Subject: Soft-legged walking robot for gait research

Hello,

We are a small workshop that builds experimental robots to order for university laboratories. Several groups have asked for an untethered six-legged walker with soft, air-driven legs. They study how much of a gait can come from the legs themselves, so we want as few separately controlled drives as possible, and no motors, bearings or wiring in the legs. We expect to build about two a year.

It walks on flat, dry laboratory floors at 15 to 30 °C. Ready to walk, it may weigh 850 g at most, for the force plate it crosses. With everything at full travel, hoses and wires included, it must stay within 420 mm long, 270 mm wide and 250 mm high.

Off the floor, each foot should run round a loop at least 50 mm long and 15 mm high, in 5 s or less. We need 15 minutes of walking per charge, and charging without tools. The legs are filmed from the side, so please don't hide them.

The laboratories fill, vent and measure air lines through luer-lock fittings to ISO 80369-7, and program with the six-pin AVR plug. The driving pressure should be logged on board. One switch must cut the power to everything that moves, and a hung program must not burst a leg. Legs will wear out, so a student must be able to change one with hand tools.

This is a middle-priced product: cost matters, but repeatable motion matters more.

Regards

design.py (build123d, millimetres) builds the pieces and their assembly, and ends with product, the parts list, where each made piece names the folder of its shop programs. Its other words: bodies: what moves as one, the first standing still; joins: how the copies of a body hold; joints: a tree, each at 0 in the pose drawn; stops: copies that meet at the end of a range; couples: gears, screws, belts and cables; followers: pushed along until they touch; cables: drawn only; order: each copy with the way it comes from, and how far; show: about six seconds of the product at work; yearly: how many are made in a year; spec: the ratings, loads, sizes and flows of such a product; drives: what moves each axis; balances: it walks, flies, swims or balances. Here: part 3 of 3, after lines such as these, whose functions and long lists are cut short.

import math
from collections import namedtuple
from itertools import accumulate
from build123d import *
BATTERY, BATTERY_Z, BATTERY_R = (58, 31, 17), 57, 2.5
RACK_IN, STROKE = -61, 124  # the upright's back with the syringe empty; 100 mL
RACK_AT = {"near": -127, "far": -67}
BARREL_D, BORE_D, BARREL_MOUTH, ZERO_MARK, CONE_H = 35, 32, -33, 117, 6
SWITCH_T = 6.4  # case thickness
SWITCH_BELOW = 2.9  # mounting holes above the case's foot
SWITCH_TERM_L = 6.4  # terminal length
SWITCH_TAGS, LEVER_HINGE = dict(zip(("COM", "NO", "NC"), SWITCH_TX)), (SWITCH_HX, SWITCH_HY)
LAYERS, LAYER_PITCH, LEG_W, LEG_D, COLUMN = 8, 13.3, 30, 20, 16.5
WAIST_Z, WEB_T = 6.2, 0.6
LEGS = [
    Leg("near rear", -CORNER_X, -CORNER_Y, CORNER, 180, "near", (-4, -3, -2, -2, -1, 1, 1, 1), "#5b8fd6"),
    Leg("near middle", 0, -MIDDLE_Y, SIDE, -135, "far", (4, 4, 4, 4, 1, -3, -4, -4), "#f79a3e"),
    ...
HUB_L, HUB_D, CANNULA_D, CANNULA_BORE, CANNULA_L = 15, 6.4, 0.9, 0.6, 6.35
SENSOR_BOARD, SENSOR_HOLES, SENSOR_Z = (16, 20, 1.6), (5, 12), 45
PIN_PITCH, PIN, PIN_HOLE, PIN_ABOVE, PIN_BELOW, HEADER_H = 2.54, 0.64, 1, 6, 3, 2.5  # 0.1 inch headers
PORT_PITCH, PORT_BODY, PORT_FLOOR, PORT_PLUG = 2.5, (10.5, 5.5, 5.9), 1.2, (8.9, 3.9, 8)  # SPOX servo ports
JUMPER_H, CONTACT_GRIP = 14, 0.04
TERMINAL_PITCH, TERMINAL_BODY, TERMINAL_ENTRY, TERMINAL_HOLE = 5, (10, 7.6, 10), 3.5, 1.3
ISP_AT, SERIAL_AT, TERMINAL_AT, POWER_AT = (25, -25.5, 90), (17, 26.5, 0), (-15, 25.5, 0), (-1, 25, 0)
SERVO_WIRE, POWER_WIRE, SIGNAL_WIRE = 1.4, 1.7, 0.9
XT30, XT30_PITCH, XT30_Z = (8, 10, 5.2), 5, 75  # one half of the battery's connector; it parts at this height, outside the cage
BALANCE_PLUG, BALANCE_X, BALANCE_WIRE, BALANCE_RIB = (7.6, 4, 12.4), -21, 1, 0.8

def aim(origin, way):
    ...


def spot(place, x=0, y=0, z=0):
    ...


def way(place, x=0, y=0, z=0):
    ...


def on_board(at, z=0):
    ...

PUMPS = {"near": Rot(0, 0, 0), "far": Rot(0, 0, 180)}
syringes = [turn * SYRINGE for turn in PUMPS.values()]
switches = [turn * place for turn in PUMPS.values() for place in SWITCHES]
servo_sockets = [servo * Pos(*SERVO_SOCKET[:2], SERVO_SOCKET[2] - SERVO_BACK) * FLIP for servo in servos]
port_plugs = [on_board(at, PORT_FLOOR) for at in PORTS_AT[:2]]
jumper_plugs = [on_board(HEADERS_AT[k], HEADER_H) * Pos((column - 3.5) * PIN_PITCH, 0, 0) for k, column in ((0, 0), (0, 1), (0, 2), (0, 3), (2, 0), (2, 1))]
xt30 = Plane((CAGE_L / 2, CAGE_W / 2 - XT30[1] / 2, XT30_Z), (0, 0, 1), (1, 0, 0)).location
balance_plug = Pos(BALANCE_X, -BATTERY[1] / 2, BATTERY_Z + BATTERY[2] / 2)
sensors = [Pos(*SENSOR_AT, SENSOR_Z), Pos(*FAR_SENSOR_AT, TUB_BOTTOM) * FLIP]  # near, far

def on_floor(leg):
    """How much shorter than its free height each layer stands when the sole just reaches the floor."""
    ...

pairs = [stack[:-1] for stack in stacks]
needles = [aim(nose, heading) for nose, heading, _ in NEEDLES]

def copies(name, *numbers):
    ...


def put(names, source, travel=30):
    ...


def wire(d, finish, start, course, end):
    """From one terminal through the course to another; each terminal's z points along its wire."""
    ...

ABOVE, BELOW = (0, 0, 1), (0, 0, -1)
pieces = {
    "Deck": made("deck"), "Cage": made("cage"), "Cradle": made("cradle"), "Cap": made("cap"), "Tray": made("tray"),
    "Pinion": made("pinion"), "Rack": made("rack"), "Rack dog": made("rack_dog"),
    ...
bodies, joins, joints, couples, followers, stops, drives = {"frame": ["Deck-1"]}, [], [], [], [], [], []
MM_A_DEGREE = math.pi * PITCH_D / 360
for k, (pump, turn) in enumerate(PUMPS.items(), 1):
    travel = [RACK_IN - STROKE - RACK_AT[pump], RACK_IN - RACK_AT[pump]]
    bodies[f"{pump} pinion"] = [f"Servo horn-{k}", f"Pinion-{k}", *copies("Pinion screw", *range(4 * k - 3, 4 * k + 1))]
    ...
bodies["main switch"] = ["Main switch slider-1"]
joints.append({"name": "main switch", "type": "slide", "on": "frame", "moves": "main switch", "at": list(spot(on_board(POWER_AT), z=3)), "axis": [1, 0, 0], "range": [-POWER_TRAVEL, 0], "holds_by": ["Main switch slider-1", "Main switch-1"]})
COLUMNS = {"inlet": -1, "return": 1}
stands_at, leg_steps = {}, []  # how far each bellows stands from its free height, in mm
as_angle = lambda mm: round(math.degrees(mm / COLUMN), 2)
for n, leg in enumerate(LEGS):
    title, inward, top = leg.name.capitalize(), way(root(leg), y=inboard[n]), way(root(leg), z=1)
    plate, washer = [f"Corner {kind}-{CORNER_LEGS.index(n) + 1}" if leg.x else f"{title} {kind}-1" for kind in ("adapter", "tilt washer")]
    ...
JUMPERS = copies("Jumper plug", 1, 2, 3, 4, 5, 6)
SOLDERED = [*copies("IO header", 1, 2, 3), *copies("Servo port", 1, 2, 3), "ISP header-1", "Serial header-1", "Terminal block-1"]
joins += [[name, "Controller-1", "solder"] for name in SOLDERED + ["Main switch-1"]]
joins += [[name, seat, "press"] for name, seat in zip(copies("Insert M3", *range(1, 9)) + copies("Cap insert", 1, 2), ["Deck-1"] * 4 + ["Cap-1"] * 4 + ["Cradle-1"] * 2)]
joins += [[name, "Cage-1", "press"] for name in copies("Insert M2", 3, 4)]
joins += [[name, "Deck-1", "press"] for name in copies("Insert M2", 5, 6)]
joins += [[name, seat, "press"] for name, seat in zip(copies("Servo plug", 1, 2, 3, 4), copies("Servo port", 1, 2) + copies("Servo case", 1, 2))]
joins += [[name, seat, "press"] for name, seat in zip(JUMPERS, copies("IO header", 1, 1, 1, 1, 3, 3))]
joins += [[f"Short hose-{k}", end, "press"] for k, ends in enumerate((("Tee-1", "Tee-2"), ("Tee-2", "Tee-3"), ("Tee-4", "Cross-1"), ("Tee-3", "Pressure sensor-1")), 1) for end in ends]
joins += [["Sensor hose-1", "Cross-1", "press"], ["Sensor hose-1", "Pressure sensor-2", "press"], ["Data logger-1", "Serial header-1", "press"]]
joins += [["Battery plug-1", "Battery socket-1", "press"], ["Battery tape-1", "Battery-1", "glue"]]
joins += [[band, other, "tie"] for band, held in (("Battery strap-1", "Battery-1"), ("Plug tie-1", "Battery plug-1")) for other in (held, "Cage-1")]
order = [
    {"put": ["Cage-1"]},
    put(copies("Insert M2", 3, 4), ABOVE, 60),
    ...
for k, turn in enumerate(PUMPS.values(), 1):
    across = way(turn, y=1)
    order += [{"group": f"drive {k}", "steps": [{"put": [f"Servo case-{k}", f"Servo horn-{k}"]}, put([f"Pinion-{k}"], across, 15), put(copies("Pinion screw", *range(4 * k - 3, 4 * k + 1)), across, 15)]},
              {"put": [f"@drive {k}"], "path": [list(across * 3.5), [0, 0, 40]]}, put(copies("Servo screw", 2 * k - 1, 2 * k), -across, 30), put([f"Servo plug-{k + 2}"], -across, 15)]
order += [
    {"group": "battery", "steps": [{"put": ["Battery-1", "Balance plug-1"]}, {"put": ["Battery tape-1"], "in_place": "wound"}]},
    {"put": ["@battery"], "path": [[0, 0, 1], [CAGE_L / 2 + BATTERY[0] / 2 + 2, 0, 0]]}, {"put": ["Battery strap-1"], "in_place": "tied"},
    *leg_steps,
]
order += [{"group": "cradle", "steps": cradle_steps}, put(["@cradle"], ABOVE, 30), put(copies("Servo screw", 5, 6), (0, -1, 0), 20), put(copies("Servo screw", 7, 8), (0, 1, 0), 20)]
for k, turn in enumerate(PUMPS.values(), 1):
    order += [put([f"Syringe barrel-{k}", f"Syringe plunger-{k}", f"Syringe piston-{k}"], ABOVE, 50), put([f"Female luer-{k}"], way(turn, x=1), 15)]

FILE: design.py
order += [
    put(["Cap-1"], ABOVE, 40), put(copies("Insert M3", 5, 6, 7, 8), ABOVE, 10), put(copies("Cap screw", 1, 2), ABOVE, 40), put(["Tray-1"], ABOVE, 10),
    {"group": "controller", "steps": [{"put": ["Controller-1"]}, put(SOLDERED, ABOVE, 10), put(["Main switch-1", "Main switch slider-1"], ABOVE, 10)]},
    put(["@controller"], ABOVE, 20), put(copies("Board screw", 1, 2, 3, 4), ABOVE, 20),
    *[put([plug], ABOVE, 15) for plug in copies("Servo plug", 1, 2) + JUMPERS + ["Data logger-1"]],
    {"put": copies("Tape flag", 1, 2, 3), "in_place": "wound"},
    *[put([f"Male luer-{n + 1}"], way(place, z=1), 10) for n, place in enumerate(needles)],
    {"put": [f"{leg.name.capitalize()} hose-1" for leg in LEGS] + ["Near supply hose-1", "Far supply hose-1"], "in_place": "threaded"},
    {"put": copies("Tee wrap", 1, 2, 3, 4) + ["Cross wrap-1"], "in_place": "wound"},
    put(["Battery socket-1"], BELOW, 10),
]

# The air. The luer lock at each nozzle is its circuit's fill and vent: both are closed with the plungers at the 28 mL mark.
# A bellows holds 1.05 mL. It gives 8.5 mm and 3 mL a bar about its free height, and stiffens from +0.08 bar as its fold straightens.
# A tripod stands at +0.10 bar (5 mL; +0.7 mm a layer) and is drawn up at -0.19 bar (65 mL; -1.5 mm a layer).
# The link tubes hold the flow back: in a push the pump rises to 0.55 bar and the first bellows to 0.41, and the return column lags.
# Off the floor the foot's loop is 63 x 19 mm, in a cycle of 4 s. The same stroke of both pumps crouches the body by 18 mm.
# A standing leg carries 2.6 N. On its flat sole it bears 5.2 N fore and aft, and 4.4 N sideways, where the pillars hold its top layers.
# One cycle of a tripod: the rack's place, how far its inlet and return columns stand from their free height, and the seconds to get there.
GAIT = [(-67, 0.7, 0.7, 1.3), (-110, -0.9, 0.55, 0.35), (-142, -1.7, -0.05, 0.35), (-142, -1.5, -1.5, 1.3), (-97, 0.15, -1.1, 0.35), (-67, 1, -0.25, 0.35)]


def gait(step):
    move = {}
    for pump, ahead in zip(PUMPS, (len(GAIT) // 2, 0)):
        rack_at, inlet, back, _ = GAIT[(step + ahead) % len(GAIT)]
        move[f"{pump} pinion"] = round((rack_at - RACK_AT[pump]) / MM_A_DEGREE)
        for leg in (leg for leg in LEGS if leg.pump == pump):
            sag = max(0, (inlet + back) / 2 + on_floor(leg._replace(bends=[as_angle(inlet - back)] * LAYERS)))  # a leg on the floor gives under the weight
            move |= {(name := f"{leg.name} {column} {k + 1}"): as_angle(mm - sag - stands_at[name]) for column, mm in zip(COLUMNS, (inlet, back)) for k in range(LAYERS)}
    return move


# Supply and wiring
#   11.1 V, 4.4 A peak: battery, XT30 (red on its square side), two 20 AWG leads, terminal J1, 5 A fuse F1, main switch SW1 (the stop: it cuts both drives), servo ports J2 to J4
#   5 V, 0.1 A: regulator U2 on the switched rail, for the processor U1, the pressure sensors and the data logger; by a divider on A0 it stops the pumps on a flat pack
#   near and far servo, 2.2 A each at stall, driver and potentiometer inside: three 22 AWG wires (ground, 11.1 V, data) from J2 and J3
#   limit switches: each one's closed contact between ground and an input of its own on J5: near inner B0, near outer B1, far inner B2, far outer B3
#   pressure sensors, one on each circuit: ground, 5 V and signal at an input of its own on J7: near A7, far A6
#   data logger: ground, 5 V and serial data from J9, on which it is plugged
#   charging: the pack's socket is pulled off at the cage's post, and its balance plug is drawn out of the window on its lead
plug_top = lambda place, x=0, y=0, z=PORT_PLUG[2]: place * Pos(x, y, z)
switch_tag = lambda n, name: switches[n] * Pos(SWITCH_TAGS[name], -SWITCH_BELOW - SWITCH_TERM_L, SWITCH_T / 2) * Rot(90, 0, 0)
pack_end = lambda side, y, z: aim((side * BATTERY[0] / 2, y, z), (side, 0, 0))
cables = []
for i in (-1, 0, 1):
    cables += [
        wire(SERVO_WIRE, "black plastic", plug_top(port_plugs[0], i * PORT_PITCH),
             [(-17 + 2 * i, -18, 203 + i), (-30, -24, 206 + 2 * i), (-42 - 2 * i, -36, 199 + 2 * i), (-41 - i, -50 - i, 179), (-30 - 1.5 * i, -54, 152), (-24 - 1.5 * i, -58, 129), (-24 - 1.5 * i, -60.5, 116), (-14, -60, 108 - 1.5 * i), (-4 + 2 * i, -59.5, 108 - i)],
             plug_top(servo_sockets[0], i * PORT_PITCH)),
        wire(SERVO_WIRE, "black plastic", plug_top(port_plugs[1], i * PORT_PITCH),
             [(-15 + 2 * i, -5, 202 + i), (-24 + i, 14, 203 + i), (-37 + 1.5 * i, 38, 190), (-48 + 1.5 * i, 52, 171), (-40 + 1.5 * i, 57, 143), (-25 + 1.5 * i, 59.5, 117), (-17, 60, 108 + 1.5 * i), (-7 - 2 * i, 59.5, 108 + i)],
             plug_top(servo_sockets[1], i * PORT_PITCH)),
        wire(SIGNAL_WIRE, "black plastic", plug_top(jumper_plugs[4], y=i * PIN_PITCH, z=JUMPER_H),
             [(21.5 - 2.5 * i, -8, 205 - 2 * i), (12, -5, 207 - 2 * i), (-8, 6, 207 - 2 * i), (-8 + i, 32, 200), (0 + 1.2 * i, 53, 181), (14 + 1.2 * i, 56, 148), (27 + 1.2 * i, 59, 119), (24 + 1.2 * i, 59, 91), (0, 46, 73 + 1.2 * i), (-11 + i, 34, 53), (-20 + 2 * i, 22, 53)],
             sensors[0] * Pos(i * PIN_PITCH, SENSOR_BOARD[1] - 2, SENSOR_BOARD[2])),
        wire(SIGNAL_WIRE, "black plastic", plug_top(jumper_plugs[5], y=i * PIN_PITCH, z=JUMPER_H),
             [(21 - 2.5 * i, -4.5, 205 - 2 * i), (12, -1, 207 - 2 * i), (-5, 8, 207 - 2 * i), (-8 + i, 32, 201.3), (1.2 * i, 54.1, 181.8), (14 + 1.2 * i, 57.1, 148), (27 + 1.2 * i, 60.1, 119), (24 + 1.2 * i, 60.1, 91),
              (18 + 1.2 * i, 48, 76), (11 + 1.2 * i, 32, 76), (8 + 1.2 * i, 12, 78), (3 + 1.8 * i, -3, 78.5)],
             sensors[1] * Pos(i * PIN_PITCH, SENSOR_BOARD[1] - 2, SENSOR_BOARD[2])),
    ]
for i, finish in ((-1, "red plastic"), (1, "black plastic")):
    cables.append(wire(POWER_WIRE, finish, on_board(TERMINAL_AT) * Pos(-i * TERMINAL_PITCH / 2, 0, TERMINAL_ENTRY) * Rot(-90, 0, 0),
                       [(-14 - 2 * i, 42, 187), (2, 53, 182 + i), (30 + i, 55, 163 + i), (42 + i, 57, 139), (43 + i, 60, 117), (44 + i, 55, 104), (44, 40 - 2 * i, 97 - i)],
                       xt30 * Pos(XT30[0], i * XT30_PITCH / 2, XT30[2] / 2) * Rot(0, 90, 0)))
    cables.append(wire(POWER_WIRE, finish, pack_end(1, 6 - 1.5 * i, 65), [(39, 11 - 1.5 * i, 61), (43, 23 - 1.5 * i, 56 + i)],
                       xt30 * Pos(-XT30[0], i * XT30_PITCH / 2, XT30[2] / 2) * Rot(0, -90, 0)))
for k in range(4):  # the pack's balance lead
    start = balance_plug * Pos(-BALANCE_PLUG[0] / 2, -BALANCE_PLUG[1] / 2, (k - 1.5) * PORT_PITCH) * Rot(0, -90, 0)
    cables.append(wire(BALANCE_WIRE, "black plastic" if k else "red plastic", start, [(x, y, start.position.Z) for x, y in ((-34, -15), (-37.5, -6), (-36, 3))], pack_end(-1, 7, start.position.Z)))
OVER_THE_FRAME = {"near": [(-27, -35, 205), (-31, -48, 192), (-31, -52.5, 175), (-22, -52.5, 152)], "far": [(-21, -12, 206), (-22, 22, 203), (-22, 47, 190), (-20, 52.5, 174), (-15, 52.5, 153)]}
# in at the window, down between the sill and the rack, and out under the sill
TO_THE_SWITCH = [[(-12, -52, 141), (-11, -44, 136), (-16, -36, 134), (-22, -34, 129.5), (-26, -40, 125.8), (-28, -51, 125.5)],
                 [(-5, -52, 142), (-1, -44, 136), (12, -36, 134.5), (22, -34, 129.5), (26, -40, 125.8), (28, -51, 125.5)]]
for n, (pump, end) in enumerate((pump, end) for pump in PUMPS for end in (0, 1)):
    for pin, name, bow in ((-1, "COM", [(-3, 3)]), (1, "NC", [(-15, 5), (-4, 5)])):
        beside, tag = Vector(pin / 2, -pin / 4, pin / 2), switch_tag(n, name)
        course = [Vector(p) + Vector(2 * end - 1, 0, 0) + beside for p in OVER_THE_FRAME[pump]] + [spot(PUMPS[pump], *p) + beside for p in TO_THE_SWITCH[end]]
        course += [spot(tag, x=along, z=out) for along, out in bow]
        cables.append(wire(SIGNAL_WIRE, "red plastic" if pump == "near" else "#b5c04a plastic", plug_top(jumper_plugs[n], y=pin * PIN_PITCH, z=JUMPER_H), [tuple(p) for p in course], tag))

# The servos walk at full duty, with no torque limit, since that would cap their speed as well. On the line from 582 degrees a second
# to 1.8 N m, a draw takes 0.70 s and a push 0.67 s (0.77 and 0.73 on a pack run down to 10.2 V). A push ends at 0.88 N m and
# 297 degrees a second, and a cycle takes 0.32 N m rms of the 0.6 that the servo gives without end.
# The stops are guarded by the limit switches; to home, or to run on to the outer switch, a servo turns at half duty.
# The legs are guarded by the air shut in them: even closed with its syringe full, a circuit reaches only 0.8 bar. Barrel and hose bear
# the 1.4 bar of a stall behind a kink, and the processor cuts a servo that lags its goal by 0.3 s, or both at 0.7 bar on either sensor.
PUMP_BAR, SEAL_DRAG, STROKE_TORQUE = 0.55, 10, 1000  # the servo gives this torque at 260 degrees a second
PISTON_FORCE = round(PUMP_BAR / 10 * math.pi * BORE_D ** 2 / 4 + SEAL_DRAG)

product = {
    "name": "Soft-legged hexapod research robot",
    "yearly": 2,
    "pieces": pieces,
    "bodies": bodies,
    "joins": joins,
    "joints": joints,
    "stops": stops,
    "couples": couples,
    "followers": followers,
    "drives": drives,
    "balances": True,
    "cables": cables,
    "order": order,
    "show": [{"move": gait(step), "seconds": GAIT[step % len(GAIT)][-1]} for step in range(3 * len(GAIT) // 2 + 1)],
    "spec": {
        "grams": 745,
        "volts": 11.1,
        "work": [{"drive": f"{pump} pinion", "by": "motor", "out": f"{pump} plunger", "travel": STROKE, "newtons": PISTON_FORCE, "rated": STROKE_TORQUE} for pump in PUMPS],
        "loads": [{"joint": f"{pump} pinion", "newton_metres": 1.8} for pump in PUMPS] + [{"in": f"Syringe barrel-{k}", "bar": 1.4} for k in (1, 2)],
        "flows": [{"of": "air", "bar": PUMP_BAR, "in": list(spot(syringes[list(PUMPS).index(leg.pump)], z=ZERO_MARK + CONE_H + 3)), "out": list(spot(pairs[n][0], COLUMN / 2, 0, -WAIST_Z)), "bore": CANNULA_BORE}
                  for n, leg in enumerate(LEGS) if not leg.x],
    },
}
